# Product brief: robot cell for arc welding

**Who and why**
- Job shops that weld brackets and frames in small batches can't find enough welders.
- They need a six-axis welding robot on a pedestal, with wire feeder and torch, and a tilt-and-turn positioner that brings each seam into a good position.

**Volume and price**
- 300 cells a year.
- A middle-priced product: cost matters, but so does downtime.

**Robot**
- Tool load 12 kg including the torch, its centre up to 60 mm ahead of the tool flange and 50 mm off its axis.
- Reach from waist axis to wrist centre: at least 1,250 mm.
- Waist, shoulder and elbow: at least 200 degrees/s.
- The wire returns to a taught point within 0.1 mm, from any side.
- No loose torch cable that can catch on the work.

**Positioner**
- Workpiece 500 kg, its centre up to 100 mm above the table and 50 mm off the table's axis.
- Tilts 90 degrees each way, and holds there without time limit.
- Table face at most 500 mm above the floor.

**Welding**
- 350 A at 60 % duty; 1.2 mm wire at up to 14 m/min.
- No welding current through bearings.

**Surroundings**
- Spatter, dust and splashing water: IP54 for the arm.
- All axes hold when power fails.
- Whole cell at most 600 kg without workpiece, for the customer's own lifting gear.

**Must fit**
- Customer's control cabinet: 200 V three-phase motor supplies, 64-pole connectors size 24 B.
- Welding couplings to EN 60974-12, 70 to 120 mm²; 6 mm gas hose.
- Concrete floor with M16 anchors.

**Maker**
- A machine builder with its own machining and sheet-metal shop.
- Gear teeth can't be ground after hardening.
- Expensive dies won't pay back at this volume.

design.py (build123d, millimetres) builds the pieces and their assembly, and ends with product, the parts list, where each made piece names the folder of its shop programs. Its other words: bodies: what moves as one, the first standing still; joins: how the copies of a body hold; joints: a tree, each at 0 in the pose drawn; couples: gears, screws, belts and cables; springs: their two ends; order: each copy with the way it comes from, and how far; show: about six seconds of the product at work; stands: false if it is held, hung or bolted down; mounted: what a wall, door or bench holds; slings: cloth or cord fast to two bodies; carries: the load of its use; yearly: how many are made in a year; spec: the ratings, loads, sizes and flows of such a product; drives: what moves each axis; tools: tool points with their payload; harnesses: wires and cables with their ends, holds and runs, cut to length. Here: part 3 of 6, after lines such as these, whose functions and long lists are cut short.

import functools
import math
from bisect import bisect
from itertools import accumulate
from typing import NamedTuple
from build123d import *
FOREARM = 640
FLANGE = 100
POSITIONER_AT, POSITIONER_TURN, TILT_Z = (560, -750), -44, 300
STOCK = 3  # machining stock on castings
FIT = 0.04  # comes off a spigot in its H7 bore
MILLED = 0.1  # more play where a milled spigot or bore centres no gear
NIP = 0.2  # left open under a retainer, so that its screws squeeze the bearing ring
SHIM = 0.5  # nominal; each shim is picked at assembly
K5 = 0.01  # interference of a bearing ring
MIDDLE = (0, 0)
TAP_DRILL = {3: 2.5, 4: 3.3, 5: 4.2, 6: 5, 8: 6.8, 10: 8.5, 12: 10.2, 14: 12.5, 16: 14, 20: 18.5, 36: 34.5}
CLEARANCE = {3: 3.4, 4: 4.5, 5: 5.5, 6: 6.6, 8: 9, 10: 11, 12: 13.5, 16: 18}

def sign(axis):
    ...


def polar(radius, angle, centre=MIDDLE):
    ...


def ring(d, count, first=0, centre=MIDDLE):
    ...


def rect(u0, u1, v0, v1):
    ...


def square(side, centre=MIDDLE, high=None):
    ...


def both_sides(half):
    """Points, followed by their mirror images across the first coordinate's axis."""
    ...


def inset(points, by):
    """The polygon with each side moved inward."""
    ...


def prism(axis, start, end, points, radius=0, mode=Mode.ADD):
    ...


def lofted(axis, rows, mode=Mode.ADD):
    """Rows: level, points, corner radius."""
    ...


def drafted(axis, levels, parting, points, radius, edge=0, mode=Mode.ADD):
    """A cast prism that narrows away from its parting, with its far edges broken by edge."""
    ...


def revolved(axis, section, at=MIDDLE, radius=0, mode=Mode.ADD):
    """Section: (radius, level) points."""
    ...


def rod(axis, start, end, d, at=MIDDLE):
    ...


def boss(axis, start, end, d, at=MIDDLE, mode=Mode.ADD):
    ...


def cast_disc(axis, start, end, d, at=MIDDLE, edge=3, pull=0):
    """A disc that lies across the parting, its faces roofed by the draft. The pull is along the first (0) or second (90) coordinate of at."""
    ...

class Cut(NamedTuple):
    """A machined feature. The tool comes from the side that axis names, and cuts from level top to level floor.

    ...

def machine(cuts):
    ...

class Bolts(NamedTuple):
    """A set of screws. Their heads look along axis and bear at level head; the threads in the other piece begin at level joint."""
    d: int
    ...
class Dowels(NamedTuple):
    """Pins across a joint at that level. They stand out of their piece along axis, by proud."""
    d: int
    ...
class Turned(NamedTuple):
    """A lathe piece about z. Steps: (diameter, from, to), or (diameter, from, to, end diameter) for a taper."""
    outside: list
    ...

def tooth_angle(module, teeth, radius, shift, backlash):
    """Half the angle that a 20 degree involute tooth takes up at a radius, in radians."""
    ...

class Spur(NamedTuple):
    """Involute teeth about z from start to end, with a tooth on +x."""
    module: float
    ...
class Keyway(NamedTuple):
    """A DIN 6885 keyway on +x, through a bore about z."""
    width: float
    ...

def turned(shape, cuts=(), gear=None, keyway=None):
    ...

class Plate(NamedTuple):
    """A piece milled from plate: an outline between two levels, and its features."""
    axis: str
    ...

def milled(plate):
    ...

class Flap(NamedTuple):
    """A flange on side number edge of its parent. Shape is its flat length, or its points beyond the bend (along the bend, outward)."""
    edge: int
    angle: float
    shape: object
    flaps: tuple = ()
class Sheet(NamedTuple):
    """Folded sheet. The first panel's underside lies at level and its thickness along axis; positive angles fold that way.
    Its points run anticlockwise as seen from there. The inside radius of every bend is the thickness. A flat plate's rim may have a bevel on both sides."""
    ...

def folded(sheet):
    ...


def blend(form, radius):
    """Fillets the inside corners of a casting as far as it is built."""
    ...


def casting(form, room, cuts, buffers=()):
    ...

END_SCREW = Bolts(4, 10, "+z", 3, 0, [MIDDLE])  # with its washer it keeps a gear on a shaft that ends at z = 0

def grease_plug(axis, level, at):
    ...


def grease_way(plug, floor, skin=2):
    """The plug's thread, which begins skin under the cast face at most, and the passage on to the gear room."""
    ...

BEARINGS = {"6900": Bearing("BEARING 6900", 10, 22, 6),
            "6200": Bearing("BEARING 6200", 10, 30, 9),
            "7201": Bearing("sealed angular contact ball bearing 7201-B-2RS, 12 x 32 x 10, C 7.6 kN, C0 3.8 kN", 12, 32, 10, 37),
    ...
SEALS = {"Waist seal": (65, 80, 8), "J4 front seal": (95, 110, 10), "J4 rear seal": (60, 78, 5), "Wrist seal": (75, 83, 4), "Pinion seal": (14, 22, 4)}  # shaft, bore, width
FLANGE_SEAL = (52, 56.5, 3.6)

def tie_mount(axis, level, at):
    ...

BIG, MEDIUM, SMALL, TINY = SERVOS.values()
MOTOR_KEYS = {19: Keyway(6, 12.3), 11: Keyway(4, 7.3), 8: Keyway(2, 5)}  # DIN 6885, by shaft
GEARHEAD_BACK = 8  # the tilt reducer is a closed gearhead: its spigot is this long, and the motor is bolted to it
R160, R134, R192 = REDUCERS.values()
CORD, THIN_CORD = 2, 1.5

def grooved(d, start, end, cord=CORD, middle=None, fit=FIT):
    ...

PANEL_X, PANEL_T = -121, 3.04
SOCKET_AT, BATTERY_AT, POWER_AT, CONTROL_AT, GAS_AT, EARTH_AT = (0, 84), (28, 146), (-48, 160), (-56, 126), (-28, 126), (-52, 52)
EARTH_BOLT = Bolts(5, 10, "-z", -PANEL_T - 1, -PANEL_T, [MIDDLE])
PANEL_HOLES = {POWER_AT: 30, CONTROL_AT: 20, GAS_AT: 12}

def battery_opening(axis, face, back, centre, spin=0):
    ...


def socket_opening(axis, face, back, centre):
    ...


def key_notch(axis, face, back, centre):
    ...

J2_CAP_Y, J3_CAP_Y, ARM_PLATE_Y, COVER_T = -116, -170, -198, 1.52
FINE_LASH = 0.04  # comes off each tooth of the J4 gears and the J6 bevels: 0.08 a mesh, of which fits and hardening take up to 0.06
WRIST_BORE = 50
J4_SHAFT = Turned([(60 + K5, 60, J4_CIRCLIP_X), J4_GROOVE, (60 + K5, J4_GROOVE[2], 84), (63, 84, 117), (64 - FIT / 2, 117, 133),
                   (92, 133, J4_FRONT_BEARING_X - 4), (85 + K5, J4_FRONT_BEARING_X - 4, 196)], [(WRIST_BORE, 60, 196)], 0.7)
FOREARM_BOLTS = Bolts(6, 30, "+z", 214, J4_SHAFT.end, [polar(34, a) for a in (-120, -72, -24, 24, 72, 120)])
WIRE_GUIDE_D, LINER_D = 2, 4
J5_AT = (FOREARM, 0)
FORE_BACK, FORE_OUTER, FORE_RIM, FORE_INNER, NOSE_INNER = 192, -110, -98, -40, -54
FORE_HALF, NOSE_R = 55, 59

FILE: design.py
COVER_X = 338  # seam
GASKET_T, SQUEEZE = 1, 0.2  # flat rubber is drawn free, and squeezed by this share
COVER_SEAT = FORE_RIM - GASKET_T * (1 - SQUEEZE)
WRIST_SEAM_X = 497
PINION_Y, PINION_Z, WRIST_MOTOR_Z = -87.5, 17.5, 22
MOTOR_PINION_TEETH, WRIST_WHEEL_TEETH = Spur(0.8, 20, 11, 21), Spur(0.8, 30, 458, 466)
WRIST_MOTOR_Y = PINION_Y + math.sqrt((MOTOR_PINION_TEETH.radius + WRIST_WHEEL_TEETH.radius) ** 2 - (WRIST_MOTOR_Z - PINION_Z) ** 2)
PINIONS = [(PINION_Y, side * PINION_Z) for side in (1, -1)]  # J5, J6
WRIST_MOTORS = [(WRIST_MOTOR_Y, side * WRIST_MOTOR_Z) for side in (1, -1)]
CASE_X, BLOCK_X, DAM_X, BLOCK_SEAT, BLOCK_TOP = 446, 474, 586, -64, -106
# Each hypoid pinion runs in two angular contact bearings, back to back, which a lock nut preloads and the retainer clamps to a shoulder; a 6900 steadies its tail.
RETAINER_X, RETAINER_EAR, PINION_SPAN = 577, 5, 50
PINION_BEARINGS_X = (RETAINER_X - 10 - PINION_SPAN, RETAINER_X - 10)
PINION_NUT = (12, 22, 4)  # KM1, M12 x 1
PINION_THREAD = (PINION_BEARINGS_X[0] - 8, PINION_BEARINGS_X[0] + 1)
# The tail bearing's inner ring lies between the wheel and a circlip, and its outer ring can follow the block as that warms.
TAIL_CIRCLIP = (9.6, 13.2, 1)  # DIN 471, 10 x 1
TAIL_CIRCLIP_X = BLOCK_X + BEARINGS["6900"].width
TAIL_GROOVE = (TAIL_CIRCLIP[0], TAIL_CIRCLIP_X, TAIL_CIRCLIP_X + 1.1)
MOTOR_PINION = Turned([(13.8, 4, 11), (MOTOR_PINION_TEETH.tip, 11, 21)], [(TINY.shaft, 4, 21)], 0.3)
MOTOR_PINION_SCREW = Bolts(3, 3, "-x", -TINY.shaft / 2 - 3, -7, [(0, 7.5)], "ISO4026")  # on both gears a key carries the torque
WRIST_WHEEL = Turned([(WRIST_WHEEL_TEETH.tip, 458, 466), (20, 466, 473), (13, 473, BLOCK_X)], [(10, 458, BLOCK_X)], 0.3)
WRIST_WHEEL_SCREW = Bolts(4, 5, "-x", -10, -10, [(0, 469.5)], "ISO4026")
WRIST_KEY = Keyway(3, 6.4)
WRIST_SLOT = WRIST_KEY.slot(10, 466, 12)
PINION_END_THREAD = END_SCREW.along("-z", WRIST_WHEEL.start).tapped()
PINION_SPACER, PINION_SLEEVE = (Turned([(outside, PINION_BEARINGS_X[0] + 10, PINION_BEARINGS_X[1])], [(bore, PINION_BEARINGS_X[0] + 10, PINION_BEARINGS_X[1])], 0.3)
                                for outside, bore in ((31.8, 25), (17, 12.2)))
RETAINER_BOLTS = Bolts(4, 16, "+x", RETAINER_X + RETAINER_EAR, RETAINER_X - NIP, rect(-93, -74, -39, 39), "ISO7380")
WRIST_MOTOR_BOLTS = Bolts(3, 12, "-x", CASE_X - TINY.flange, CASE_X, [polar(TINY.circle / 2, side * a, at) for at, side in zip(WRIST_MOTORS, (1, -1)) for a in (45, 135, 315)])
CASE_BOLTS = Bolts(4, 35, "-x", CASE_X, BLOCK_X, [(-96, -37), (-96, 37), (-98, 0)])
CASE_DOWELS = Dowels(4, 12, "-x", BLOCK_X, 6, [(-72, -38), (-72, 38)])
BLOCK_BOLTS = Bolts(5, 40, "-y", BLOCK_SEAT - 32, BLOCK_SEAT, rect(503, 540, -38.5, 38.5))
BLOCK_DOWELS = Dowels(6, 20, "-y", BLOCK_SEAT, 8, [(490, -38), (524, 38)])
RIB_X, RIB_WIDTH = 490, 12  # the cover's cross rib bears on the gear block
FORE_COVER_BOLTS = Bolts(4, 16, "-y", FORE_OUTER + 4.5, FORE_RIM, both_sides([(350, 38), (591, 34), *(polar(52, a, J5_AT) for a in (122, 67, 20))]))
BLOCK_COVER_BOLTS = FORE_COVER_BOLTS._replace(joint=BLOCK_TOP + 4, at=both_sides([(RIB_X, 33)]))
J5_PLUG = Bolts(10, 10, "-y", FORE_OUTER + 0.5, FORE_OUTER, [(FOREARM - 2, 34)], "ISO4026")
J5_OUTLET = grease_plug("-z", 1.5 - NOSE_R, (FOREARM - 4, -86))
FORE_PORTS = [J5_OUTLET._replace(joint=-NOSE_R - 1).tapped_through(-45)]
FORE_PLUG = Bolts(6, 6, "-y", FORE_OUTER + 0.5, FORE_OUTER, [(324, -6)], "ISO4026")  # taken out to vent and leak-test the sealed motor room
FORE_THREADS = Bolts(5, 8, "-y", FORE_OUTER, FORE_OUTER, [(322, -42), (322, 42)])  # for the user's brackets
GEAR_BLOCK = Plate("-y", BLOCK_TOP, BLOCK_SEAT, rect(BLOCK_X, RETAINER_BOLTS.joint, -45, 45), 1,
                   [BLOCK_BOLTS.sunk(BLOCK_TOP), BLOCK_BOLTS.clear(), *BLOCK_DOWELS.slotted(BLOCK_DOWELS.mates()), CASE_BOLTS.tapped(), CASE_DOWELS.seats(), RETAINER_BOLTS.tapped(),
                    Cut("pocket", "-y", BLOCK_TOP, BLOCK_COVER_BOLTS.joint, square(RIB_WIDTH + 10, (RIB_X, 0), 112)), BLOCK_COVER_BOLTS.tapped(),
                    Cut("bore", "+x", RETAINER_BOLTS.joint, PINION_BEARINGS_X[0], PINIONS, 32, 0, 0.5), Cut("recess", "+x", PINION_BEARINGS_X[0], PINION_THREAD[0], PINIONS, 26),
                    Cut("ream", "+x", PINION_THREAD[0], BLOCK_X, PINIONS, 22 - K5)])
# The retainer is the rear wall of the hypoid gears' grease room. It holds a lip seal for each pinion, and its tongue stands in the forearm's channel,
# where the dam, a rubber frame, is squeezed against the floor, both walls and the cover's gasket.
PINION_SEAL, PINION_SEAL_X = SEALS["Pinion seal"], RETAINER_X + 3
CHANNEL_FLOOR, CHANNEL_HALF, RING_ROOM_D = -76, 29, 94
TONGUE_TOP, TONGUE_FOOT, TONGUE_HALF, DAM_T = FORE_RIM + 2, CHANNEL_FLOOR - 3, CHANNEL_HALF - 3, 6
TONGUE_ROOT, TONGUE_END, DAM_FREE = DAM_X - 0.5, DAM_X - 0.5 + DAM_T, SQUEEZE / (1 - SQUEEZE)
PINION_RETAINER = Plate("+x", TONGUE_END, RETAINER_X, rect(BLOCK_TOP + 1, BLOCK_SEAT - 0.5, -44, 44), 2,
                        [*(Cut("pocket", "+x", TONGUE_END, floor, rect(-116, -54, side * z, side * 56))
                           for floor, z in ((TONGUE_ROOT, TONGUE_HALF), (RETAINER_BOLTS.head, 33)) for side in (-1, 1)),
                         *(Cut("pocket", "+x", TONGUE_END, TONGUE_ROOT, rect(*across, -36, 36)) for across in ((-116, TONGUE_TOP), (TONGUE_FOOT, -54))), RETAINER_BOLTS.clear(floor=RETAINER_X),
                         Cut("recess", "-x", RETAINER_X, PINION_SEAL_X, PINIONS, 28), Cut("bore", "-x", PINION_SEAL_X, PINION_SEAL_X + PINION_SEAL[2], PINIONS, PINION_SEAL[1], 0, 0.3),
                         Cut("drill", "+x", TONGUE_END, RETAINER_X, PINIONS, PINION_SEAL[0] + 0.5)])
GREASE_DAM = Sheet(DAM_T, "+x", TONGUE_ROOT, both_sides([(y, -CHANNEL_HALF - 3 * DAM_FREE) for y in (FORE_RIM - 2 * DAM_FREE, CHANNEL_FLOOR + 3 * DAM_FREE)]),
                   cuts=[Cut("pocket", "+x", TONGUE_END, TONGUE_ROOT, rect(TONGUE_TOP, TONGUE_FOOT, -TONGUE_HALF, TONGUE_HALF), 0)])
# Both spur stages share one grease room in the motor case, which the two motors and the gear block with its sealed bearings close.
SPUR_PLUGS = [Bolts(6, 6, "-y", BLOCK_TOP + 1, BLOCK_TOP + 1, [(462, side * 28.5)], "ISO4026") for side in (1, -1)]
SPUR_PORTS = [plug.tapped_through(PINION_Y - 3.5) for plug in SPUR_PLUGS]

MOTOR_CASE = Plate("+x", BLOCK_X, CASE_X, rect(BLOCK_TOP + 1, -47.5, -44, 44), 3,
                   [Cut("recess", "+x", BLOCK_X, 450.5, PINIONS, 29), Cut("pocket", "+x", BLOCK_X, 464, square(10, (PINION_Y + 2, 0), 22), 3.2), CASE_BOLTS.clear_from_behind(),
                    *CASE_DOWELS.slotted(CASE_DOWELS.mates()), Cut("recess", "-x", CASE_X, CASE_X + MOTOR_PINION.end + 2, WRIST_MOTORS, 21),
                    Cut("bore", "-x", CASE_X, CASE_X + 3, WRIST_MOTORS, TINY.pilot, 21, 0.5), WRIST_MOTOR_BOLTS.tapped()])
RING_FACE = 81
J5_BEARING_Z, HUB_SEAT = 60, 51
RING_BACK = 68 + SHIM  # both ring gears stand on shims, which set their meshes; through them they clamp their bearings' inner rings
J5_RING = Turned([(76, RING_BACK, 73), (92, 73, RING_FACE)], [(70, RING_BACK, 71), (40, 71, 74.5), (72, 74.5, RING_FACE)], 0.3)  # its screws stand inside the toothed band
CROSS_SHOULDER = 20
J6_RING = Turned([(CROSS_SHOULDER, RING_BACK, 71), (28, 71, 75), (54, 75, RING_FACE), (20, RING_FACE, 85)], [(12, RING_BACK, 85)])
# The cross shaft's bearings stand back to back on the hub's web, so that their lines of pressure meet the axis 35 apart, near its two gears.
# The end screw draws their inner rings up to the spacer, which preloads them.
CROSS_BEARING, CROSS_BEARINGS_Z = BEARINGS["7202"], (43, 57)
HUB_WEB = (CROSS_BEARINGS_Z[0] + CROSS_BEARING.width, CROSS_BEARINGS_Z[1])
J5_HUB = Turned([(44, CROSS_BEARINGS_Z[0], HUB_SEAT), (75, HUB_SEAT, J5_BEARING_Z), (70 + K5, J5_BEARING_Z, 70)],
                [(CROSS_BEARING.outside - K5, CROSS_BEARINGS_Z[0], HUB_WEB[0]), (30, *HUB_WEB), (CROSS_BEARING.outside - K5, HUB_WEB[1], 70)], 0.3)
J5_HUB_BOLTS = Bolts(4, 30, "+z", J5_RING.inside[1][2], HUB_SEAT, ring(62, 6, 30))
SEAL_RING = Turned([(106 - FIT - MILLED, -NOSE_INNER, J5_BEARING_Z)], [(83, -NOSE_INNER, 58.5), (80, 58.5, J5_BEARING_Z)], 0.3)
SEAL_RING_BOLTS = Bolts(3, 10, "-z", 57.5, J5_BEARING_Z + NIP, ring(95, 8, 22.5))
CROSS_KEY = Keyway(4, 7.8)
CROSS_SLOT = CROSS_KEY.slot(12, 76.5, 14)


def fore_plan(start, corner=4):
    """The forearm's outline from x = start to its round nose."""
    return both_sides([(start, -FORE_HALF - (NOSE_R - FORE_HALF) * (start - FORE_BACK) / (FOREARM - FORE_BACK), corner), (FOREARM + NOSE_R, -NOSE_R - 0.5, NOSE_R - 1)])


def wrist_seam(axis, level):
    return Cut("pocket", axis, level, level - sign(axis) * 0.8, square(1.8, (WRIST_SEAM_X, 0), 2 * NOSE_R), 0.6)


FORE_CUTS = [Cut("face", "-y", FORE_OUTER - 2, FORE_OUTER, rect(FORE_BACK - 6, COVER_X + 10, -60, 60)),
             Cut("pocket", "-y", FORE_OUTER, FORE_RIM, rect(COVER_X, FOREARM + 70, -70, 70), 8, 70),
             Cut("pocket", "-y", FORE_RIM, BLOCK_SEAT, rect(BLOCK_X - 10, DAM_X, -46, 46), 8),
             Cut("pocket", "-y", FORE_RIM, CHANNEL_FLOOR, rect(DAM_X - 18, 622, -CHANNEL_HALF, CHANNEL_HALF)), Cut("recess", "-y", FORE_RIM, -72, [J5_AT], RING_ROOM_D, 70),
             BLOCK_BOLTS.tapped(), BLOCK_DOWELS.seats(), FORE_COVER_BOLTS.tapped(), FORE_THREADS.tapped(), FORE_PLUG.tapped_through(FORE_RIM),
             Cut("pocket", "+y", NOSE_INNER + 14, NOSE_INNER, rect(552, FOREARM + 70, -70, 70)),
             Cut("bore", "+y", NOSE_INNER, -SEAL_RING_BOLTS.joint, [J5_AT], 106, 70), Cut("bore", "+y", -SEAL_RING_BOLTS.joint, -68, [J5_AT], 86, 70, 0.3),
             Cut("recess", "+y", -68, -73, [J5_AT], 80, 70), SEAL_RING_BOLTS.along("-y", 0, J5_AT).tapped(),
             Cut("face", "-x", FORE_BACK - 8, FORE_BACK, rect(-116, 62, -62, 62)), Cut("bore", "-x", FORE_BACK, J4_SHAFT.end, [MIDDLE], 85 + FIT, 0, 0.5),
             Cut("recess", "-x", J4_SHAFT.end, 222, [MIDDLE], WRIST_BORE), Cut("drill", "-x", J4_SHAFT.end, 222, FOREARM_BOLTS.at, CLEARANCE[6]),
             Cut("back", "-x", FOREARM_BOLTS.head, FOREARM_BOLTS.head + 8, [MIDDLE], 80, WRIST_BORE)]
MOTOR_ROOM_X = 359
FORE_COVER = Plate("-y", FORE_OUTER, COVER_SEAT, fore_plan(COVER_X - 8, 7), 0,
                   [Cut("pocket", "-y", FORE_OUTER, FORE_RIM, rect(COVER_X - 24, COVER_X + 0.5, -72, 72)),  # the end at the seam has no bevel
                    wrist_seam("-y", FORE_OUTER),
                    *(Cut("pocket", "+y", COVER_SEAT, BLOCK_TOP - 0.5, rect(*along, -46, 46)) for along in ((MOTOR_ROOM_X, RIB_X - RIB_WIDTH / 2), (RIB_X + RIB_WIDTH / 2, DAM_X))),
                    Cut("pocket", "+y", COVER_SEAT, BLOCK_COVER_BOLTS.joint, square(48, (RIB_X, 0), 92)),
                    *(cut for bolts in (FORE_COVER_BOLTS, BLOCK_COVER_BOLTS) for cut in (bolts.sunk(FORE_OUTER), bolts.clear())), J5_PLUG.tapped_through(COVER_SEAT)], 5)
COVER_GASKET = Sheet(GASKET_T, "-y", FORE_RIM, inset(fore_plan(COVER_X), 1),
                     cuts=[Cut("pocket", "-y", FORE_OUTER, FORE_RIM, rect(MOTOR_ROOM_X, DAM_X, -46, 46)), Cut("drill", "-y", FORE_OUTER, FORE_RIM, [J5_AT], RING_ROOM_D), FORE_COVER_BOLTS.clear()])
GLAND_X, GLAND_AT, GLAND_T = 260, (-29, 0), 3  # the motor wires' way into the sealed motor room
GROMMET = (8, 16, 14)
GLAND_BOLTS = Bolts(4, 10, "+y", FORE_INNER + GLAND_T, FORE_INNER, rect(268, 337, -22, 22))
HOOD_X, HOOD_END, CHEEK_END, HOOD_WALL = 226, 390, 468, 3
HOOD_BOLTS = Bolts(4, 10, "+y", FORE_INNER + 3, FORE_INNER, rect(322, 350, -47, 47))
FORE_CUTS += [Cut("face", "+y", FORE_INNER + 2, FORE_INNER, rect(350, 540, -60, 60)), Cut("pocket", "+y", FORE_INNER + 2, FORE_INNER, rect(296, 366, -64, 64)), HOOD_BOLTS.tapped(),
              Cut("pocket", "+y", FORE_INNER + 2, FORE_INNER, rect(GLAND_X - 3, 316, -31, 31)), GLAND_BOLTS.tapped_through(-48), wrist_seam("+y", FORE_INNER),
              *(Cut("pocket", "+y", FORE_INNER + 2, FORE_INNER - 10, rect(296, 562, side * 54, side * 76)) for side in (-1, 1))]  # flats for the vises


@functools.cache
def forearm_form():
    """Parted just above the rim that carries the cover."""
    with BuildPart() as form:
        parting = FORE_RIM - 2
        drafted("y", (parting, FORE_INNER + 1.5), parting, fore_plan(FORE_BACK - 6), 0, edge=2)
        prism("z", -70, 70, [(536, FORE_INNER + 2), (550, NOSE_INNER + 2), (710, NOSE_INNER + 2), (710, FORE_INNER + 2)], mode=Mode.SUBTRACT)
        blend(form, 8)
        lofted("y", [(parting, both_sides([(FORE_BACK - 6, -FORE_HALF + 0.1), (COVER_X + 5, -FORE_HALF - 1.2)]), 4),
                     (FORE_OUTER - 1.5, both_sides([(FORE_BACK - 3, -FORE_HALF + 7), (COVER_X + 3, -FORE_HALF + 6)]), 4)])
        lofted("y", [(y, rect(FORE_BACK - 4.4 + lean, 221 - lean, -half, half), 3) for y, half, lean in ((-44, 53, 0), (22, 51, 1.8), (53, 21, 2.7))])  # hub
        for side in (1, -1):  # gussets
            lofted("y", [(-44, rect(214, 292, side * 47 - 5.5, side * 47 + 5.5), 2), (14, rect(216, 223, side * 47 - 3, side * 47 + 3), 2)])
    return form.part


@functools.cache
def forearm_room():  # the cored inside
    with BuildPart() as room:
        trough = both_sides([(COVER_X + 4, -29, 3), (MOTOR_ROOM_X - 2, -29, 4), (MOTOR_ROOM_X, -46, 3), (BLOCK_X + 4, -46, 4)])
        prism("y", FORE_OUTER - 4, -46, trough)
        prism("y", FORE_OUTER - 4, BLOCK_SEAT - STOCK, rect(BLOCK_X - 10, DAM_X - 4, -43, 43), 8)
        prism("x", 228, 352, rect(FORE_OUTER + 6, -47, -28, 28), 6)
        prism("x", 226, 310, rect(FORE_OUTER + 7, -46, -46, 46), 10)
        prism("y", -50, -30, rect(280, 334, -20, 20), 12)  # way of the motor wires
        boss("y", FORE_OUTER - 4, NOSE_INNER + 6, 74, J5_AT)
    return room.part


def make_forearm():
    return casting(forearm_form(), forearm_room(), FORE_CUTS + FORE_PORTS)


def make_gear_block():
    return milled(GEAR_BLOCK)


def make_pinion_retainer():
    return milled(PINION_RETAINER)


def make_wire_gland():
    """Closes the window of the motor room. The plugs pass its bore, and a split grommet then seals it."""
    with BuildPart() as gland:
        prism("y", FORE_INNER, GLAND_BOLTS.head, rect(GLAND_X, 344, -28, 28), 6)
        prism("z", -12, 12, [(GLAND_X, FORE_INNER), (336, FORE_INNER), (296, -18, 20), (GLAND_X, -18, 2)])
        prism("z", -9, 9, [(GLAND_X + GROMMET[2], FORE_INNER), (329, FORE_INNER), (295, -21, 17), (GLAND_X + GROMMET[2], -21)], mode=Mode.SUBTRACT)
        machine([GLAND_BOLTS.clear(), Cut("drill", "-x", GLAND_X, GLAND_X + GROMMET[2] + 1, [GLAND_AT], GROMMET[1] - 1.2, lead=0.8)])
    return gland.part


def make_grease_dam():
    return folded(GREASE_DAM)


def make_motor_case():
    return milled(MOTOR_CASE._replace(cuts=MOTOR_CASE.cuts + SPUR_PORTS))


def make_cover_gasket():
    return folded(COVER_GASKET)


def make_forearm_cover():
    return milled(FORE_COVER)


def make_conduit_cover():
    with BuildPart() as cover:
        rows = [(x, both_sides([(FORE_INNER, -40 - flare, 0), (22 + flare, -40 - flare, 6), (30 + flare, -30 - flare, 6)]))
                for x, flare in ((HOOD_X, 0), (330, 0), (356, 3.5), (374, 9), (HOOD_END, 14), (CHEEK_END, 14))]  # the mouth is flared for the torch cable
        lofted("x", rows)
        prism("y", FORE_INNER, HOOD_BOLTS.head, rect(310, 376, -53, 53), 5)
        lofted("x", [(x, [(y if y > 0 else FORE_INNER - 1, *rest) for y, *rest in inset(section, HOOD_WALL)]) for x, section in rows], Mode.SUBTRACT)
        prism("z", -60, 60, rect(HOOD_X - 1, 300, FORE_INNER - 1, FORE_INNER + 3), mode=Mode.SUBTRACT)
        prism("z", -60, 60, [(HOOD_END - 1, 50), (HOOD_END - 1, 30, 8), (CHEEK_END - 1, 22, 10), (CHEEK_END - 1, -50), (480, -50), (480, 50)], mode=Mode.SUBTRACT)  # two cheeks run on
        machine([HOOD_BOLTS.clear()])
    return cover.part


MOTOR_PINION_CUTS = [MOTOR_PINION_SCREW.tapped_through(-3)]
WRIST_WHEEL_CUTS = [WRIST_WHEEL_SCREW.tapped_through(-4)]
J5_HUB_CUTS = [J5_HUB_BOLTS.clear(J5_HUB.end)]
SEAL_RING_CUTS = [SEAL_RING_BOLTS.sunk(SEAL_RING.start), SEAL_RING_BOLTS.clear()]
CROSS_SPACER = Turned([(CROSS_SHOULDER, *HUB_WEB)], [(CROSS_BEARING.bore + 0.2, *HUB_WEB)], 0.3)


def make_motor_pinion():
    return turned(MOTOR_PINION, MOTOR_PINION_CUTS, MOTOR_PINION_TEETH, MOTOR_KEYS[TINY.shaft])


def make_wrist_wheel():
    return turned(WRIST_WHEEL, WRIST_WHEEL_CUTS, WRIST_WHEEL_TEETH, WRIST_KEY)


def make_pinion_spacer():
    return turned(PINION_SPACER)


def make_pinion_sleeve():
    return turned(PINION_SLEEVE)


def make_cross_spacer():
    return turned(CROSS_SPACER)


def make_j5_hub():
    return turned(J5_HUB, J5_HUB_CUTS)


def make_seal_ring():
    return turned(SEAL_RING, SEAL_RING_CUTS)


def make_hypoid_pinion(ring_r):
    # Meets a ring gear of that mean radius. The lapped teeth of both are left plain
    with BuildPart() as pinion:
        mesh, shoulder = round(FOREARM - math.sqrt(ring_r ** 2 - PINION_Z ** 2)), RETAINER_X + SHIM
        revolved("z", Turned([(10, WRIST_WHEEL.start, TAIL_CIRCLIP_X), TAIL_GROOVE, (10, TAIL_GROOVE[2], PINION_THREAD[0]),
                              (12, PINION_THREAD[0], shoulder), (17, shoulder, PINION_SEAL_X - 0.5),
                              (PINION_SEAL[0], PINION_SEAL_X - 0.5, DAM_X), (PINION_SEAL[0], DAM_X, 594, 12), (12, 594, mesh - 7), (12.6, mesh - 7, mesh + 7, 11)], chamfer=0.3).section())
        machine([PINION_END_THREAD, WRIST_SLOT])
    return pinion.part


def make_j5_ring_gear():
    return turned(J5_RING, [J5_HUB_BOLTS.clear()])


def make_j6_ring_gear():
    return turned(J6_RING, keyway=CROSS_KEY)


# ---------------------------------------------------------------- wrist head, bevel pair and hollow flange; z counts from the wrist centre
class Bevel(NamedTuple):
    """Straight bevel teeth about z with the cone's apex at the origin, and a tooth gap on +x."""
    module: float
    teeth: int
    mate: int
    face: float

    @property
    def cone(self):
        return math.atan2(self.teeth, self.mate)

    @property
    def length(self):
        return self.module / 2 * math.hypot(self.teeth, self.mate)

    def point(self, across, high, scale=1):
        """A point of the back cone's tangent plane, high above the pitch line, scaled toward the apex."""
        s, c = math.sin(self.cone), math.cos(self.cone)
        return Vector(self.length * s + high * c, across, self.length * c - high * s) * scale

    def rim(self, high, scale=1):
        return tuple(self.point(0, high, scale))[::2]

    def flank(self):
        """Half the gap's width at three heights: the involute of the equivalent spur gear."""
        teeth = self.teeth / math.cos(self.cone)
        radius = self.module * teeth / 2
        return [((radius + h) * (math.pi / teeth - tooth_angle(self.module, teeth, radius + h, 0, FINE_LASH)), h) for h in (-0.85 * self.module, 0.1 * self.module, 1.2 * self.module)]

    @property
    def root(self):
        half, high = self.flank()[0]
        return high - half * math.cos(self.cone)

    def blank(self):
        """The toothed part of the section: heel root, heel tip, toe tip."""
        return [self.rim(-1.8 * self.module), self.rim(self.module), self.rim(self.module, 1 - self.face / self.length)]


GAP_RUN = (0.72, 1.08)  # of the cone's length


def cut_bevel(bevel):
    ends = []
    for scale in GAP_RUN:
        left, right = ([bevel.point(side * half, high, scale) for half, high in bevel.flank()] for side in (1, -1))
        ends.append(Wire([Edge.make_three_point_arc(*left), Edge.make_line(left[2], right[2]), Edge.make_three_point_arc(*right[::-1]),
                          Edge.make_three_point_arc(right[0], bevel.point(0, bevel.root, scale), left[0])]))
    gap = Solid.make_loft(ends, ruled=True)
    add([Rot(0, 0, 360 * k / bevel.teeth) * gap for k in range(bevel.teeth)], mode=Mode.SUBTRACT)


def tapers(points):
    return [(2 * a[0], a[1], b[1], 2 * b[0]) for a, b in zip(points, points[1:])]


CROSS_TEETH, FLANGE_TEETH = Bevel(2, 24, 38, 8), Bevel(2, 38, 24, 8)
HEAD_BACK, HEAD_FLOOR, HEAD_FACE, HEAD_D, HEAD_FLAT = 9, 16, 50, 116, -53
CROSS_SHIM_Z = CROSS_BEARINGS_Z[0] - SHIM  # a shim behind each bevel gear sets the mesh
CROSS_SHAFT = Turned([*tapers(CROSS_TEETH.blank()[::-1]), (2 * CROSS_TEETH.blank()[0][0], CROSS_TEETH.blank()[0][1], 41.5), (CROSS_SHOULDER, 41.5, CROSS_SHIM_Z),
                      (CROSS_BEARING.bore + K5, CROSS_SHIM_Z, RING_BACK - NIP), (12 - FIT / 2, RING_BACK - NIP, J6_RING.end - 0.3)], chamfer=0.3)
FLANGE_GEAR = Turned([*tapers(FLANGE_TEETH.blank()[:0:-1]), (2 * FLANGE_TEETH.blank()[1][0], FLANGE_TEETH.blank()[1][1], 48), (75, 48, HEAD_FACE - SHIM)],
                     [(55, FLANGE_TEETH.blank()[2][1], 48), (70.4, 48, HEAD_FACE - SHIM)], 0.3)
J6_BEARING_END, J6_HOUSING_END, FLANGE_D = HEAD_FACE + 8, 75, 88
TUBE_D, FLANGE_SEAL_X = 55, 12
TOOL_FLANGE = Turned([(FLANGE_SEAL[0], HEAD_BACK, 18), (TUBE_D - FIT / 2, 18, HEAD_FACE - 1), (70 + K5, HEAD_FACE - 1, J6_BEARING_END), (75, J6_BEARING_END, 77),
                      (FLANGE_D, 77, FLANGE)], [(WRIST_BORE, HEAD_BACK, FLANGE)], 0.3)
# The torch cable bends over the guard's bell mouth, which stands well proud of the steel tube and of the head's edge
GUARD_START, GUARD_END = 1, 30
FLANGE_GUARD = Turned([(FLANGE_SEAL[0] - 0.2, GUARD_START, HEAD_BACK), (WRIST_BORE + 0.1, HEAD_BACK, GUARD_END)], [(38, GUARD_START, 20), (38, 20, GUARD_END, 46)], bell=6)
J6_HOUSING = Turned([(104, HEAD_FACE - 2, 64), (100, 64, J6_HOUSING_END)],
                    [(86, HEAD_FACE - 2, J6_BEARING_END), (80, J6_BEARING_END, 70), (83, 70, J6_HOUSING_END)])
FLANGE_GEAR_BOLTS = Bolts(4, 45, "+z", 86, FLANGE_GEAR.inside[0][2], ring(62, 6, 15))
J6_HOUSING_BOLTS = Bolts(4, 25, "+z", 65, J6_HOUSING.start - NIP, ring(95, 8, 22.5))
TORCH_BOLTS = Bolts(4, 60, "+z", 152, FLANGE, ring(76, 4, 45))
TORCH_DOWEL = Dowels(4, 18, "+z", FLANGE, 12, [(38, 0)])  # ceramic: it clocks the mount through the insulator
FLANGE_CUTS = [FLANGE_GEAR_BOLTS.sunk(FLANGE), FLANGE_GEAR_BOLTS.clear(), TORCH_BOLTS._replace(at=ring(76, 4, 45) + ring(76, 2, 90)).tapped(),
               TORCH_DOWEL.seats()]
J6_HOUSING_CUTS = [J6_HOUSING_BOLTS.sunk(J6_HOUSING_END), J6_HOUSING_BOLTS.clear()]
CROSS_SHAFT_CUTS = [END_SCREW.along("+z", CROSS_SHAFT.end).tapped(), CROSS_SLOT]
FLANGE_GEAR_CUTS = [FLANGE_GEAR_BOLTS.tapped()]
HEAD_CUTS = [Cut("face", "+x", HEAD_FACE + 8, HEAD_FACE, square(HEAD_D + 10)), Cut("spigot", "+x", HEAD_FACE, J6_HOUSING_BOLTS.joint, [MIDDLE], 86 - FIT / 2, HEAD_D + 14),
             Cut("recess", "+x", HEAD_FACE, HEAD_FLOOR, [MIDDLE], 81, 45), Cut("bore", "+x", HEAD_FLOOR, FLANGE_SEAL_X, [MIDDLE], FLANGE_SEAL[1], 45, 0.3),
             Cut("recess", "+x", FLANGE_SEAL_X, 0, [MIDDLE], FLANGE_SEAL[0] + 1, 45), J6_HOUSING_BOLTS.along("+x").tapped(),
             Cut("face", "-y", HEAD_FLAT - 8, HEAD_FLAT, rect(-50, 60, -50, 50)), Cut("bore", "-y", HEAD_FLAT, -HUB_SEAT, [MIDDLE], 75 + FIT),
             Cut("recess", "-y", -HUB_SEAT, -29.2, [MIDDLE], 53.5), J5_HUB_BOLTS.along("-y").tapped()]
J6_PLUGS = [grease_plug(axis, sign(axis) * (HEAD_D / 2 - 1), (35, 0)) for axis in ("+z", "-z")]
HEAD_PORTS = [cut for plug in J6_PLUGS for cut in grease_way(plug, 0.65 * plug.head)]


@functools.cache
def head_form():
    """Parted on z = 0."""
    with BuildPart() as form:
        revolved("x", [(0, HEAD_BACK - 3), (HEAD_D / 2 - 12, HEAD_BACK + 0.5, 6), (HEAD_D / 2, 26, 6), (HEAD_D / 2, HEAD_FACE + 5), (0, HEAD_FACE + 5)])
        revolved("y", [(0, HEAD_FLAT - 7), (44, HEAD_FLAT - 2), (44, -38, 5), (34, -25.5, 5), (0, -23)])
        prism("y", -80, 80, [(HEAD_FACE + 4, 0), *both_sides([(HEAD_FACE + 2, 80), (HEAD_FACE + 9, 80)])], mode=Mode.SUBTRACT)  # draft
        blend(form, 5)
    return form.part


@functools.cache
def head_room():  # the cored inside
    with BuildPart() as room:
        revolved("x", [(0, 0), (23, 0), (23, HEAD_FLOOR + STOCK, 3), (37.5, HEAD_FLOOR + STOCK, 3), (37.5, HEAD_FACE + 8), (0, HEAD_FACE + 8)])
    return room.part


def make_wrist_head():
    return casting(head_form(), head_room(), HEAD_CUTS + HEAD_PORTS)


def make_cross_shaft():
    with BuildPart() as shaft:
        add(turned(CROSS_SHAFT, CROSS_SHAFT_CUTS))
        cut_bevel(CROSS_TEETH)
    return shaft.part


def make_flange_gear():
    with BuildPart() as gear:
        add(turned(FLANGE_GEAR, FLANGE_GEAR_CUTS))
        cut_bevel(FLANGE_TEETH)
    return gear.part


def make_tool_flange():
    return turned(TOOL_FLANGE, FLANGE_CUTS)


def make_flange_guard():
    return turned(FLANGE_GUARD)


def make_j6_housing():
    return turned(J6_HOUSING, J6_HOUSING_CUTS)


# ---------------------------------------------------------------- MIG torch
# Only the core is live: cable nipple, neck holder, neck plug, swan neck, diffuser and tip. Stem sleeve, holder insulator, neck washer, neck sleeve and
# nozzle insulator enclose it from end to end, so that mount, sensor, shell, nut, jacket and nozzle are dead. The disc on the flange is a second barrier.
MOUNT_END, SENSOR_BOOT, SENSOR_END, RING_END, HOLDER_END = 174, 212, 238, 250, 318
NECK_D, NECK_WALL, NECK_START, NECK_BEND, NECK_R, NECK_ANGLE, NECK_TAIL = 15.875, 2.8, 246, 321, 140, 30, 24
# Neck and jacket are bent one by one. The jacket is little more than one arc, and has room to slide round the sleeved neck from its tip.
JACKET_D, JACKET_WALL, JACKET_START, JACKET_SHORT, NECK_SLEEVE_D = 21.3, 0.9, 308, 6, 17
JACKET_BORE = JACKET_D - 2 * JACKET_WALL
TORCH_DISC = Turned([(WRIST_BORE - 0.1, FLANGE - 3, FLANGE), (FLANGE_D, FLANGE, 106), (58 - 0.1, 106, 109)], [(44, FLANGE - 3, 109)])
TORCH_DISC_CUTS = [TORCH_BOLTS.clear(106), Cut("drill", "+z", 106, FLANGE, TORCH_DOWEL.at, 4.2)]
TORCH_MOUNT = Turned([(FLANGE_D - 1, 106, MOUNT_END)], [(58, 106, MOUNT_END)], 1)
SENSOR_SCREWS = [Bolts(5, 16, axis, sign(axis) * 37.5, sign(axis) * 29, [(0, MOUNT_END - 8)]) for axis in ("+x", "-x", "+y", "-y")]
TORCH_MOUNT_CUTS = [*TORCH_BOLTS.bushed(MOUNT_END, TORCH_MOUNT.start), TORCH_DOWEL.mates(115)._replace(top=TORCH_MOUNT.start),
                    *(cut for bolts in SENSOR_SCREWS for cut in (bolts.sunk(sign(bolts.axis) * 46), bolts.clear(floor=sign(bolts.axis) * 27))),
                    Cut("pocket", "+y", 46, 22, square(30, (0, 134), 36))]  # window to the sensor's plug
# The sensor's head tilts by up to 10 degrees at the boot's end. All that is rigid ends close behind that seat, and only the cable goes on through the body.
SENSOR_BORE = 34
SENSOR_BODY = Turned([(58 - FIT, MOUNT_END - 16, MOUNT_END), *((76 - 4 * (k % 2), MOUNT_END + 7.6 * k, MOUNT_END + 7.6 * (k + 1)) for k in range(5))], [(SENSOR_BORE, MOUNT_END - 16, SENSOR_BOOT)])
SENSOR_HEAD = Turned([(64, SENSOR_BOOT, SENSOR_END)], [(28, SENSOR_BOOT, 215), (36, 215, SENSOR_END)])
CORE_D, SHELL_BORE, STEM_D, PLUG_D = 24, 30, 17, 16
STEM_START, STEM_END, CONTACT_FACE, PLUG_END, COLLAR_START, COLLAR_END = 204, 225, 243, 257, 260, 298
SHELL_FLANGE, SHELL_THREAD = 242, (36, 275, 292)
HOLDER_SHELL = Turned([(36 - FIT, 216, SENSOR_END), (64, SENSOR_END, SHELL_FLANGE), (50, SHELL_FLANGE, 272), (33.6, 272, SHELL_THREAD[1]), SHELL_THREAD],
                      [(CORE_D, 216, 221), (SHELL_BORE, 221, SHELL_THREAD[2])])
SHELL_BOLTS = Bolts(3, 16, "+z", RING_END - 3.5, SENSOR_END, ring(58, 4, 45))
SHELL_DOWEL = Dowels(4, 10, "+z", SENSOR_END, 3.5, [(28, 0)])
INDEX_PIN = Dowels(4, 12, "-x", -25, 0, [(0, 266)])
HOLDER_SHELL_CUTS = [SHELL_BOLTS.clear_from_behind()._replace(floor=SHELL_FLANGE), INDEX_PIN.seats(), SHELL_DOWEL.slot(SHELL_DOWEL.mates(SHELL_FLANGE + 0.5), MIDDLE)]
TORCH_RING = Turned([(69, SENSOR_END + NIP, RING_END)], [(64.4, SENSOR_END + NIP, SHELL_FLANGE), (50.2, SHELL_FLANGE, RING_END)])
TORCH_RING_CUTS = [SHELL_BOLTS.sunk(RING_END), SHELL_BOLTS.clear(floor=SHELL_FLANGE)]
HOLDER_INSULATOR = Turned([(CORE_D - 0.1, 208, 221), (SHELL_BORE - 0.1, 221, PLUG_END - 0.5)], [(STEM_D + 0.1, 208, STEM_END), (CORE_D + 0.1, STEM_END, PLUG_END - 0.5)], 0.3)
NECK_HOLDER = Turned([(STEM_D, STEM_START, STEM_END), (CORE_D, STEM_END, CONTACT_FACE)], [(PLUG_D, 229, CONTACT_FACE)])
NECK_HOLDER_CUTS = [Cut("drill", "-z", STEM_START, 230, [MIDDLE], TAP_DRILL[12]), Cut("thread", "-z", STEM_START, STEM_START + 15, [MIDDLE], 12)]
PLUG_RING_Z = 235
NECK_PLUG = Turned([*grooved(PLUG_D, 230, CONTACT_FACE, THIN_CORD, PLUG_RING_Z), (CORE_D, CONTACT_FACE, PLUG_END)], [(9, 230, NECK_START), (NECK_D + 0.1, NECK_START, PLUG_END)])
NECK_WASHER = Turned([(CORE_D + 1, PLUG_END, COLLAR_START)], [(NECK_SLEEVE_D + 0.5, PLUG_END, COLLAR_START)], 0)
NECK_COLLAR = Turned([(SHELL_BORE - FIT, COLLAR_START, COLLAR_END), (CORE_D, COLLAR_END, HOLDER_END)], [(JACKET_D + 0.1, COLLAR_START, HOLDER_END)], 0.3)
INDEX_SLOT = Cut("pocket", "-x", -SHELL_BORE / 2, -12.5, square(INDEX_PIN.d + FIT / 2, (0, COLLAR_START + 3), 16), 1.9)
NECK_NUT = Turned([(45, 273, 280), (45, 280, 304, 39), (35, 304, HOLDER_END)], [(TAP_DRILL[36], 273, COLLAR_END), (CORE_D + 0.4, COLLAR_END, HOLDER_END)])
NUT_THREAD = Cut("thread", "-z", NECK_NUT.start, COLLAR_END - 3, [MIDDLE], 36)
NUT_FLATS = [Cut("pocket", axis, sign(axis) * 23, sign(axis) * 20.5, rect(-18, 18, 264, 306)) for axis in ("+x", "-x")]  # for a 41 spanner
NECK_THREAD = 18
CABLE_NIPPLE = Turned([(STEM_D, STEM_START - 14, STEM_START), (12, STEM_START, STEM_START + 12)], [(LINER_D + 0.2, STEM_START - 14, STEM_START + 12)])
LINER_COLLAR = Turned([(5.6, CABLE_NIPPLE.end, CABLE_NIPPLE.end + 4)], [(3.4, CABLE_NIPPLE.end, CABLE_NIPPLE.end + 4, WIRE_GUIDE_D)], 0)
STEM_SLEEVE = (STEM_D - 0.5, 21, HOLDER_INSULATOR.start - CABLE_NIPPLE.start)
NIPPLE_GAS_HOLES = Cut("drill", "+z", CABLE_NIPPLE.end, CABLE_NIPPLE.start, ring(7.2, 4), 1.5)
NECK_END = Pos(0, -NECK_R, NECK_BEND) * Rot(NECK_ANGLE, 0, 0) * Pos(0, NECK_R, NECK_TAIL)
DIFFUSER = Turned([(12, -15, -3), (9.4, -3, 0), (17, 0, 3), (11.8, 3, 5.5), (14, 5.5, 18), (11, 18, 32)], chamfer=0.3)
DIFFUSER_THREADS = [DIFFUSER.outside[0], DIFFUSER.outside[4]]  # into the neck, and for the nozzle's insulator
DIFFUSER_CUTS = [*(Cut("drill", axis, 6, -6, [(0, 21)], 2) for axis in ("+x", "+y")), Cut("drill", "+z", DIFFUSER.end, 8, [MIDDLE], TAP_DRILL[6]),
                 Cut("drill", "-z", DIFFUSER.start, 9, [MIDDLE], TAP_DRILL[6]), Cut("thread", "+z", DIFFUSER.end, 22.5, [MIDDLE], 6)]
# M6 x 28, of hard-drawn chromium-zirconium copper tube, for 1.2 wire, which a cone leads from the liner into the contact bore
CONTACT_TIP = Turned([(6, 24, 30), (4.7, 30, 32), (8, 32, 46), (8, 46, 52, 5)], [(3.5, 24, 25.9, 1.3), (1.3, 25.9, 52)], 0.3)
NOZZLE_SLEEVE = Turned([(26, -10, 6), (17.8, 6, 8.5), (20, 8.5, 18)], [(JACKET_D + 0.3, -10, 3), (TAP_DRILL[14], 3, 18)], 0.3)  # its skirt laps the jacket
SLEEVE_THREAD = Cut("thread", "+z", NOZZLE_SLEEVE.end, 2, [MIDDLE], 14)
NOZZLE = Turned([(24, 6, 36), (24, 36, 54, 18)], [(TAP_DRILL[20], 6, 38), (TAP_DRILL[20], 38, 48, 15), (15, 48, 54)], 0.3)
NOZZLE_THREAD = Cut("thread", "-z", NOZZLE.start, 21, [MIDDLE], 20)


def make_torch_disc():
    return turned(TORCH_DISC, TORCH_DISC_CUTS)


def make_torch_mount():
    return turned(TORCH_MOUNT, TORCH_MOUNT_CUTS)


def make_sensor_body():
    return turned(SENSOR_BODY, [bolts.tapped() for bolts in SENSOR_SCREWS])


def make_sensor_head():
    return turned(SENSOR_HEAD, [SHELL_BOLTS.tapped(), SHELL_DOWEL.seats()])

def make_torch_ring():
    return turned(TORCH_RING, TORCH_RING_CUTS)


def make_holder_shell():
    return turned(HOLDER_SHELL, HOLDER_SHELL_CUTS)


def make_holder_insulator():
    return turned(HOLDER_INSULATOR)


def make_neck_plug():
    return turned(NECK_PLUG)


def make_neck_washer():
    return turned(NECK_WASHER)


def make_neck_collar():
    return turned(NECK_COLLAR, [INDEX_SLOT])


def make_neck_nut():
    return turned(NECK_NUT, [NUT_THREAD, *NUT_FLATS])


def make_neck_holder():
    return turned(NECK_HOLDER, NECK_HOLDER_CUTS)


def along_neck(bore, outside, start, beyond=0):
    """A tube that follows the neck's bend, from level start to so far beyond the neck's end."""
    with BuildPart() as tube:
        with BuildLine(Plane.YZ):
            straight = Line((0, start), (0, NECK_BEND))
            bend = JernArc(straight @ 1, straight % 1, NECK_R, NECK_ANGLE)
            Line(bend @ 1, bend @ 1 + (bend % 1) * (NECK_TAIL + beyond))
        with BuildSketch(Plane.XY.offset(start)):
            Circle(outside / 2)
            Circle(bore / 2, mode=Mode.SUBTRACT)
        sweep()
    return tube.part


def make_neck_liner():  # it lies between the contact tip and the nipple, where its collar meets the cable's liner
    with BuildPart() as liner:
        add(along_neck(WIRE_GUIDE_D, LINER_D, LINER_COLLAR.end, CONTACT_TIP.start))
        revolved("z", LINER_COLLAR.section())
    return liner.part


def make_neck_sleeve():
    return along_neck(NECK_D, NECK_SLEEVE_D, PLUG_END)


def make_neck_jacket():
    return along_neck(JACKET_BORE, JACKET_D, JACKET_START, -JACKET_SHORT)


def make_swan_neck():
    with BuildPart() as neck:
        add(along_neck(NECK_D - 2 * NECK_WALL, NECK_D, NECK_START))
        add(NECK_END * rod("z", -NECK_THREAD, 0, 12), mode=Mode.SUBTRACT)
    return neck.part


def make_diffuser():
    return turned(DIFFUSER, DIFFUSER_CUTS)


def make_contact_tip():
    return turned(CONTACT_TIP)


def make_nozzle_sleeve():
    return turned(NOZZLE_SLEEVE, [SLEEVE_THREAD])


def make_nozzle():
    return turned(NOZZLE, [NOZZLE_THREAD])


# ---------------------------------------------------------------- positioner frame: x along the tilt axis, origin on the floor under the table
TILT_AT = (0, TILT_Z)
FRAME_LEFT, TILT_FACE, IDLER_INNER, FRAME_RIGHT, FRAME_HALF = -288, -250, 226, 266, 102
FRAME_WALL, FRAME_FOOT, FRAME_FEET = 58, 28, [(-242, -152), (166, FRAME_RIGHT)]
FRAME_ANCHORS = [(x, y) for x in (-200, 216) for y in (-158, 158)]
FRAME_PLAN = [(FRAME_LEFT - 5, -5, 3), (FRAME_RIGHT + 5, -5, 3), (FRAME_RIGHT + 5, 322, 6), (IDLER_INNER - 3, 322, 6), (IDLER_INNER - 3, 50, 165), (-226, 50, 140), (-226, 196, 4),
              (TILT_FACE + 5, 204, 4), (TILT_FACE + 5, TILT_Z - 9, 3), (FRAME_LEFT - 5, TILT_Z - 9, 3)]
TILT_CASE_BOLTS = R192.case_bolts.along("+x", TILT_FACE, TILT_AT)  # their heads stand on the cheek's milled face
EYES = [Bolts(10, 17, "+z", z, z, [(x, 0)]) for x, z in ((-268, 408), (247, 432))]
DRAIN_SCREW = Bolts(10, 12, "+z", 48, 48, [(-104, -76)])  # closes the drain of the trough
# The haunches' walls are thicker than the cheeks that they carry and feed. Under them runs the cable channel, with a bay for the drain
CHANNEL_HALF, CHANNEL_TOP, DRAIN_BAY = 66, 32, 28
DATUM_PAD = (156, 18)  # on the end of each right foot: from this y outward, and so high
IDLER_BEARING_X, IDLER_SHOULDER = 232, 231  # the reducer alone locates the cradle along its axis
SIDE_X, SIDE_HALF = 298, 72
SIDE_BOLTS = Bolts(5, 10, "+x", FRAME_RIGHT + COVER_T, FRAME_RIGHT, [(y, z) for y in (-84, 84) for z in (45, 135, 225, 345)] + [(-20, 411), (20, 411)])
HOOD_BACK, HOOD_TOP, HOOD_HALF = -458, 370, 101  # for a stock motor
TILT_HOOD_BOLTS = [Bolts(5, 10, axis, sign(axis) * (HOOD_HALF + COVER_T), sign(axis) * HOOD_HALF, [(-279, 258), (-279, 329)], "ISO7380") for axis in ("-y", "+y")]
BOX_BACK, BOX_TOP, BOX_BOTTOM = -368, 124, 14
BOX_BOLTS = [Bolts(5, 10, axis, sign(axis) * (HOOD_HALF + PANEL_T), sign(axis) * HOOD_HALF, [(-279, 28), (-279, 110)], "ISO7380") for axis in ("-y", "+y")]
BOX_SOCKET_AT, RETURN_AT, BOX_EARTH_AT, BOX_BATTERY_AT = (0, 50), (-20, 96), (70, 96), (-325, 69)
FRAME_MOUNT, KEEL_MOUNT = tie_mount("+x", FRAME_RIGHT, (0, 110)), tie_mount("-z", 34, MIDDLE)
FOOT_DOWELS = Cut("drill", "-z", 0, FRAME_FOOT + 9, [(x + 30, 0.8 * y) for x, y in FRAME_ANCHORS], 8)
END_HOLES = [Cut("drill", axis, x - sign(axis) * 6, x - sign(axis) * 64, rect(-58, 58, 20, 190) + ring(68, 2, 0, (0, 190)), 7)  # hold it on the mill
             for axis, x in (("-x", FRAME_LEFT), ("+x", FRAME_RIGHT))]
FRAME_CUTS = [Cut("face", "-z", -9, 0, rect(FRAME_LEFT - 9, FRAME_RIGHT + 9, -200, 200)), Cut("drill", "-z", 0, FRAME_FOOT + 9, FRAME_ANCHORS, CLEARANCE[16]),
              Cut("sink", "-z", KEEL_MOUNT.joint - 3, KEEL_MOUNT.joint, KEEL_MOUNT.at, 24), KEEL_MOUNT.tapped(), FOOT_DOWELS,
              Cut("face", "-x", FRAME_LEFT - 9, FRAME_LEFT, rect(-116, 116, -8, 420)),
              Cut("bore", "-x", FRAME_LEFT, TILT_FACE + 9, [TILT_AT], R192.spigot + MILLED, 138), TILT_CASE_BOLTS.clear(FRAME_LEFT, TILT_FACE + 9),
              Cut("pocket", "-x", FRAME_LEFT, TILT_FACE - GEARHEAD_BACK + 0.5, square(BIG.frame + 3, TILT_AT), 11),
              Cut("back", "-x", TILT_FACE, TILT_FACE + 10, [TILT_AT], 196, R192.spigot),
              Cut("face", "+x", FRAME_RIGHT + 9, FRAME_RIGHT, rect(-200, 200, -8, 430)),
              Cut("bore", "+x", FRAME_RIGHT, IDLER_SHOULDER, [TILT_AT], 100, 80, 1), Cut("recess", "+x", IDLER_SHOULDER, IDLER_INNER - 8, [TILT_AT], 92, 80),
              SIDE_BOLTS.tapped(), FRAME_MOUNT.tapped(), DRAIN_SCREW.sunk(58), DRAIN_SCREW.tapped_through(30),
              *(Cut("pocket", "+x", FRAME_RIGHT, FRAME_RIGHT - 4, relief, 5) for side in (-1, 1)
                for relief in (rect(side * 122, side * DATUM_PAD[0], -12, 46), rect(side * 122, side * 208, DATUM_PAD[1], 46))),
              Cut("sink", "+z", FRAME_FOOT + 9, FRAME_FOOT, FRAME_ANCHORS, 38), *(cut for eye in EYES for cut in (Cut("sink", "+z", eye.head + 9, eye.head, eye.at, 27), eye.tapped())),
              *(Cut("pocket", "-x", FRAME_LEFT, -269, rect(side * HOOD_HALF, side * (HOOD_HALF + 20), -14, HOOD_TOP + 8)) for side in (-1, 1))]
FRAME_SIDE_THREADS = [bolts.tapped() for bolts in TILT_HOOD_BOLTS + BOX_BOLTS]
FACET = 7  # the hoods' deep sides go up in two half bends, to clear the brake's ram


def faceted(edge, shape):
    return Flap(edge, 45, FACET * math.sqrt(2), [Flap(2, 45, shape)])


def between_facets(half, length):
    return [(2 * half + FACET, FACET), (2 * half + FACET, length), (-FACET, length), (-FACET, FACET)]


HOOD_FLAT = HOOD_HALF - COVER_T - FACET
TILT_HOOD = Sheet(COVER_T, "+x", HOOD_BACK, rect(-HOOD_FLAT, HOOD_FLAT, 196, HOOD_TOP - 2 * COVER_T),
                  [Flap(0, 45, between_facets(HOOD_FLAT, 82), [Flap(3, 45, 102)]), Flap(2, 90, between_facets(HOOD_FLAT, 150)),
                   faceted(1, [(171, 3), (232, 55), (232, 178), (0, 178)]), faceted(3, [(171, 178), (-61, 178), (-61, 55), (0, 3)])],
                  [bolts.clear() for bolts in TILT_HOOD_BOLTS])
CONNECTOR_BOX = Sheet(PANEL_T, "+x", BOX_BACK, rect(PANEL_T - HOOD_HALF, HOOD_HALF - PANEL_T, BOX_BOTTOM + 2 * PANEL_T, BOX_TOP - 2 * PANEL_T),
                      [Flap(0, 90, 73), Flap(2, 90, 73), Flap(1, 90, 92), Flap(3, 90, 92)],
                      [*(bolts.clear() for bolts in BOX_BOLTS), *socket_opening("-x", BOX_BACK, BOX_BACK + PANEL_T, BOX_SOCKET_AT),
                       Cut("drill", "-x", BOX_BACK, BOX_BACK + PANEL_T, [RETURN_AT], PANEL_HOLES[POWER_AT] + 0.3), key_notch("-x", BOX_BACK, BOX_BACK + PANEL_T, RETURN_AT),
                       Cut("thread", "-x", BOX_BACK, BOX_BACK + PANEL_T, [BOX_EARTH_AT], EARTH_BOLT.d), *battery_opening("-y", -HOOD_HALF - PANEL_T, -HOOD_HALF, BOX_BATTERY_AT, 90)])
SIDE_WALL = SIDE_X - FRAME_RIGHT - 4 * COVER_T
SIDE_COVER = Sheet(COVER_T, "-x", SIDE_X, [(SIDE_HALF - 3, 12), (3 - SIDE_HALF, 12), (3 - SIDE_HALF, 358), (-32, 398), (32, 398), (SIDE_HALF - 3, 358)],
                   [Flap(0, 90, SIDE_WALL + 2), Flap(2, 90, SIDE_WALL + 2), Flap(4, 90, SIDE_WALL + 2), Flap(3, 90, SIDE_WALL, [Flap(2, -90, 15)]),
                    Flap(1, 90, SIDE_WALL, [Flap(2, -90, 18)]), Flap(5, 90, SIDE_WALL, [Flap(2, -90, 18)])], [SIDE_BOLTS.clear()])


@functools.cache
def frame_form():
    """Parted on y = 0."""
    with BuildPart() as form:
        drafted("y", (-FRAME_HALF - 2, 0, FRAME_HALF + 2), 0, FRAME_PLAN, 0)
        cast_disc("x", FRAME_LEFT - STOCK, TILT_FACE + 1.6, 222, TILT_AT, 6)
        cast_disc("x", IDLER_INNER, FRAME_RIGHT + STOCK, 190, (0, 327), 6)
        drafted("y", (-114, 0, 114), 0, rect(FRAME_FEET[0][1] - 20, FRAME_FEET[1][0] + 20, -5.4, FRAME_FOOT), 6, edge=3)  # sole
        cast_disc("z", 400, EYES[1].head + 2, 34, *EYES[1].at, pull=90)
        drafted("y", (-119, 0, 119), 0, rect(FRAME_FEET[1][0] - 5.4, FRAME_RIGHT + 5.4, 0, 62), 8, edge=5)  # step over the right feet
        for x0, x1 in FRAME_FEET:
            drafted("y", (-195, 0, 195), 0, rect(x0 - 5.8, x1 + 5.8, -5.8, FRAME_FOOT + 7), 9, edge=3)
    return form.part
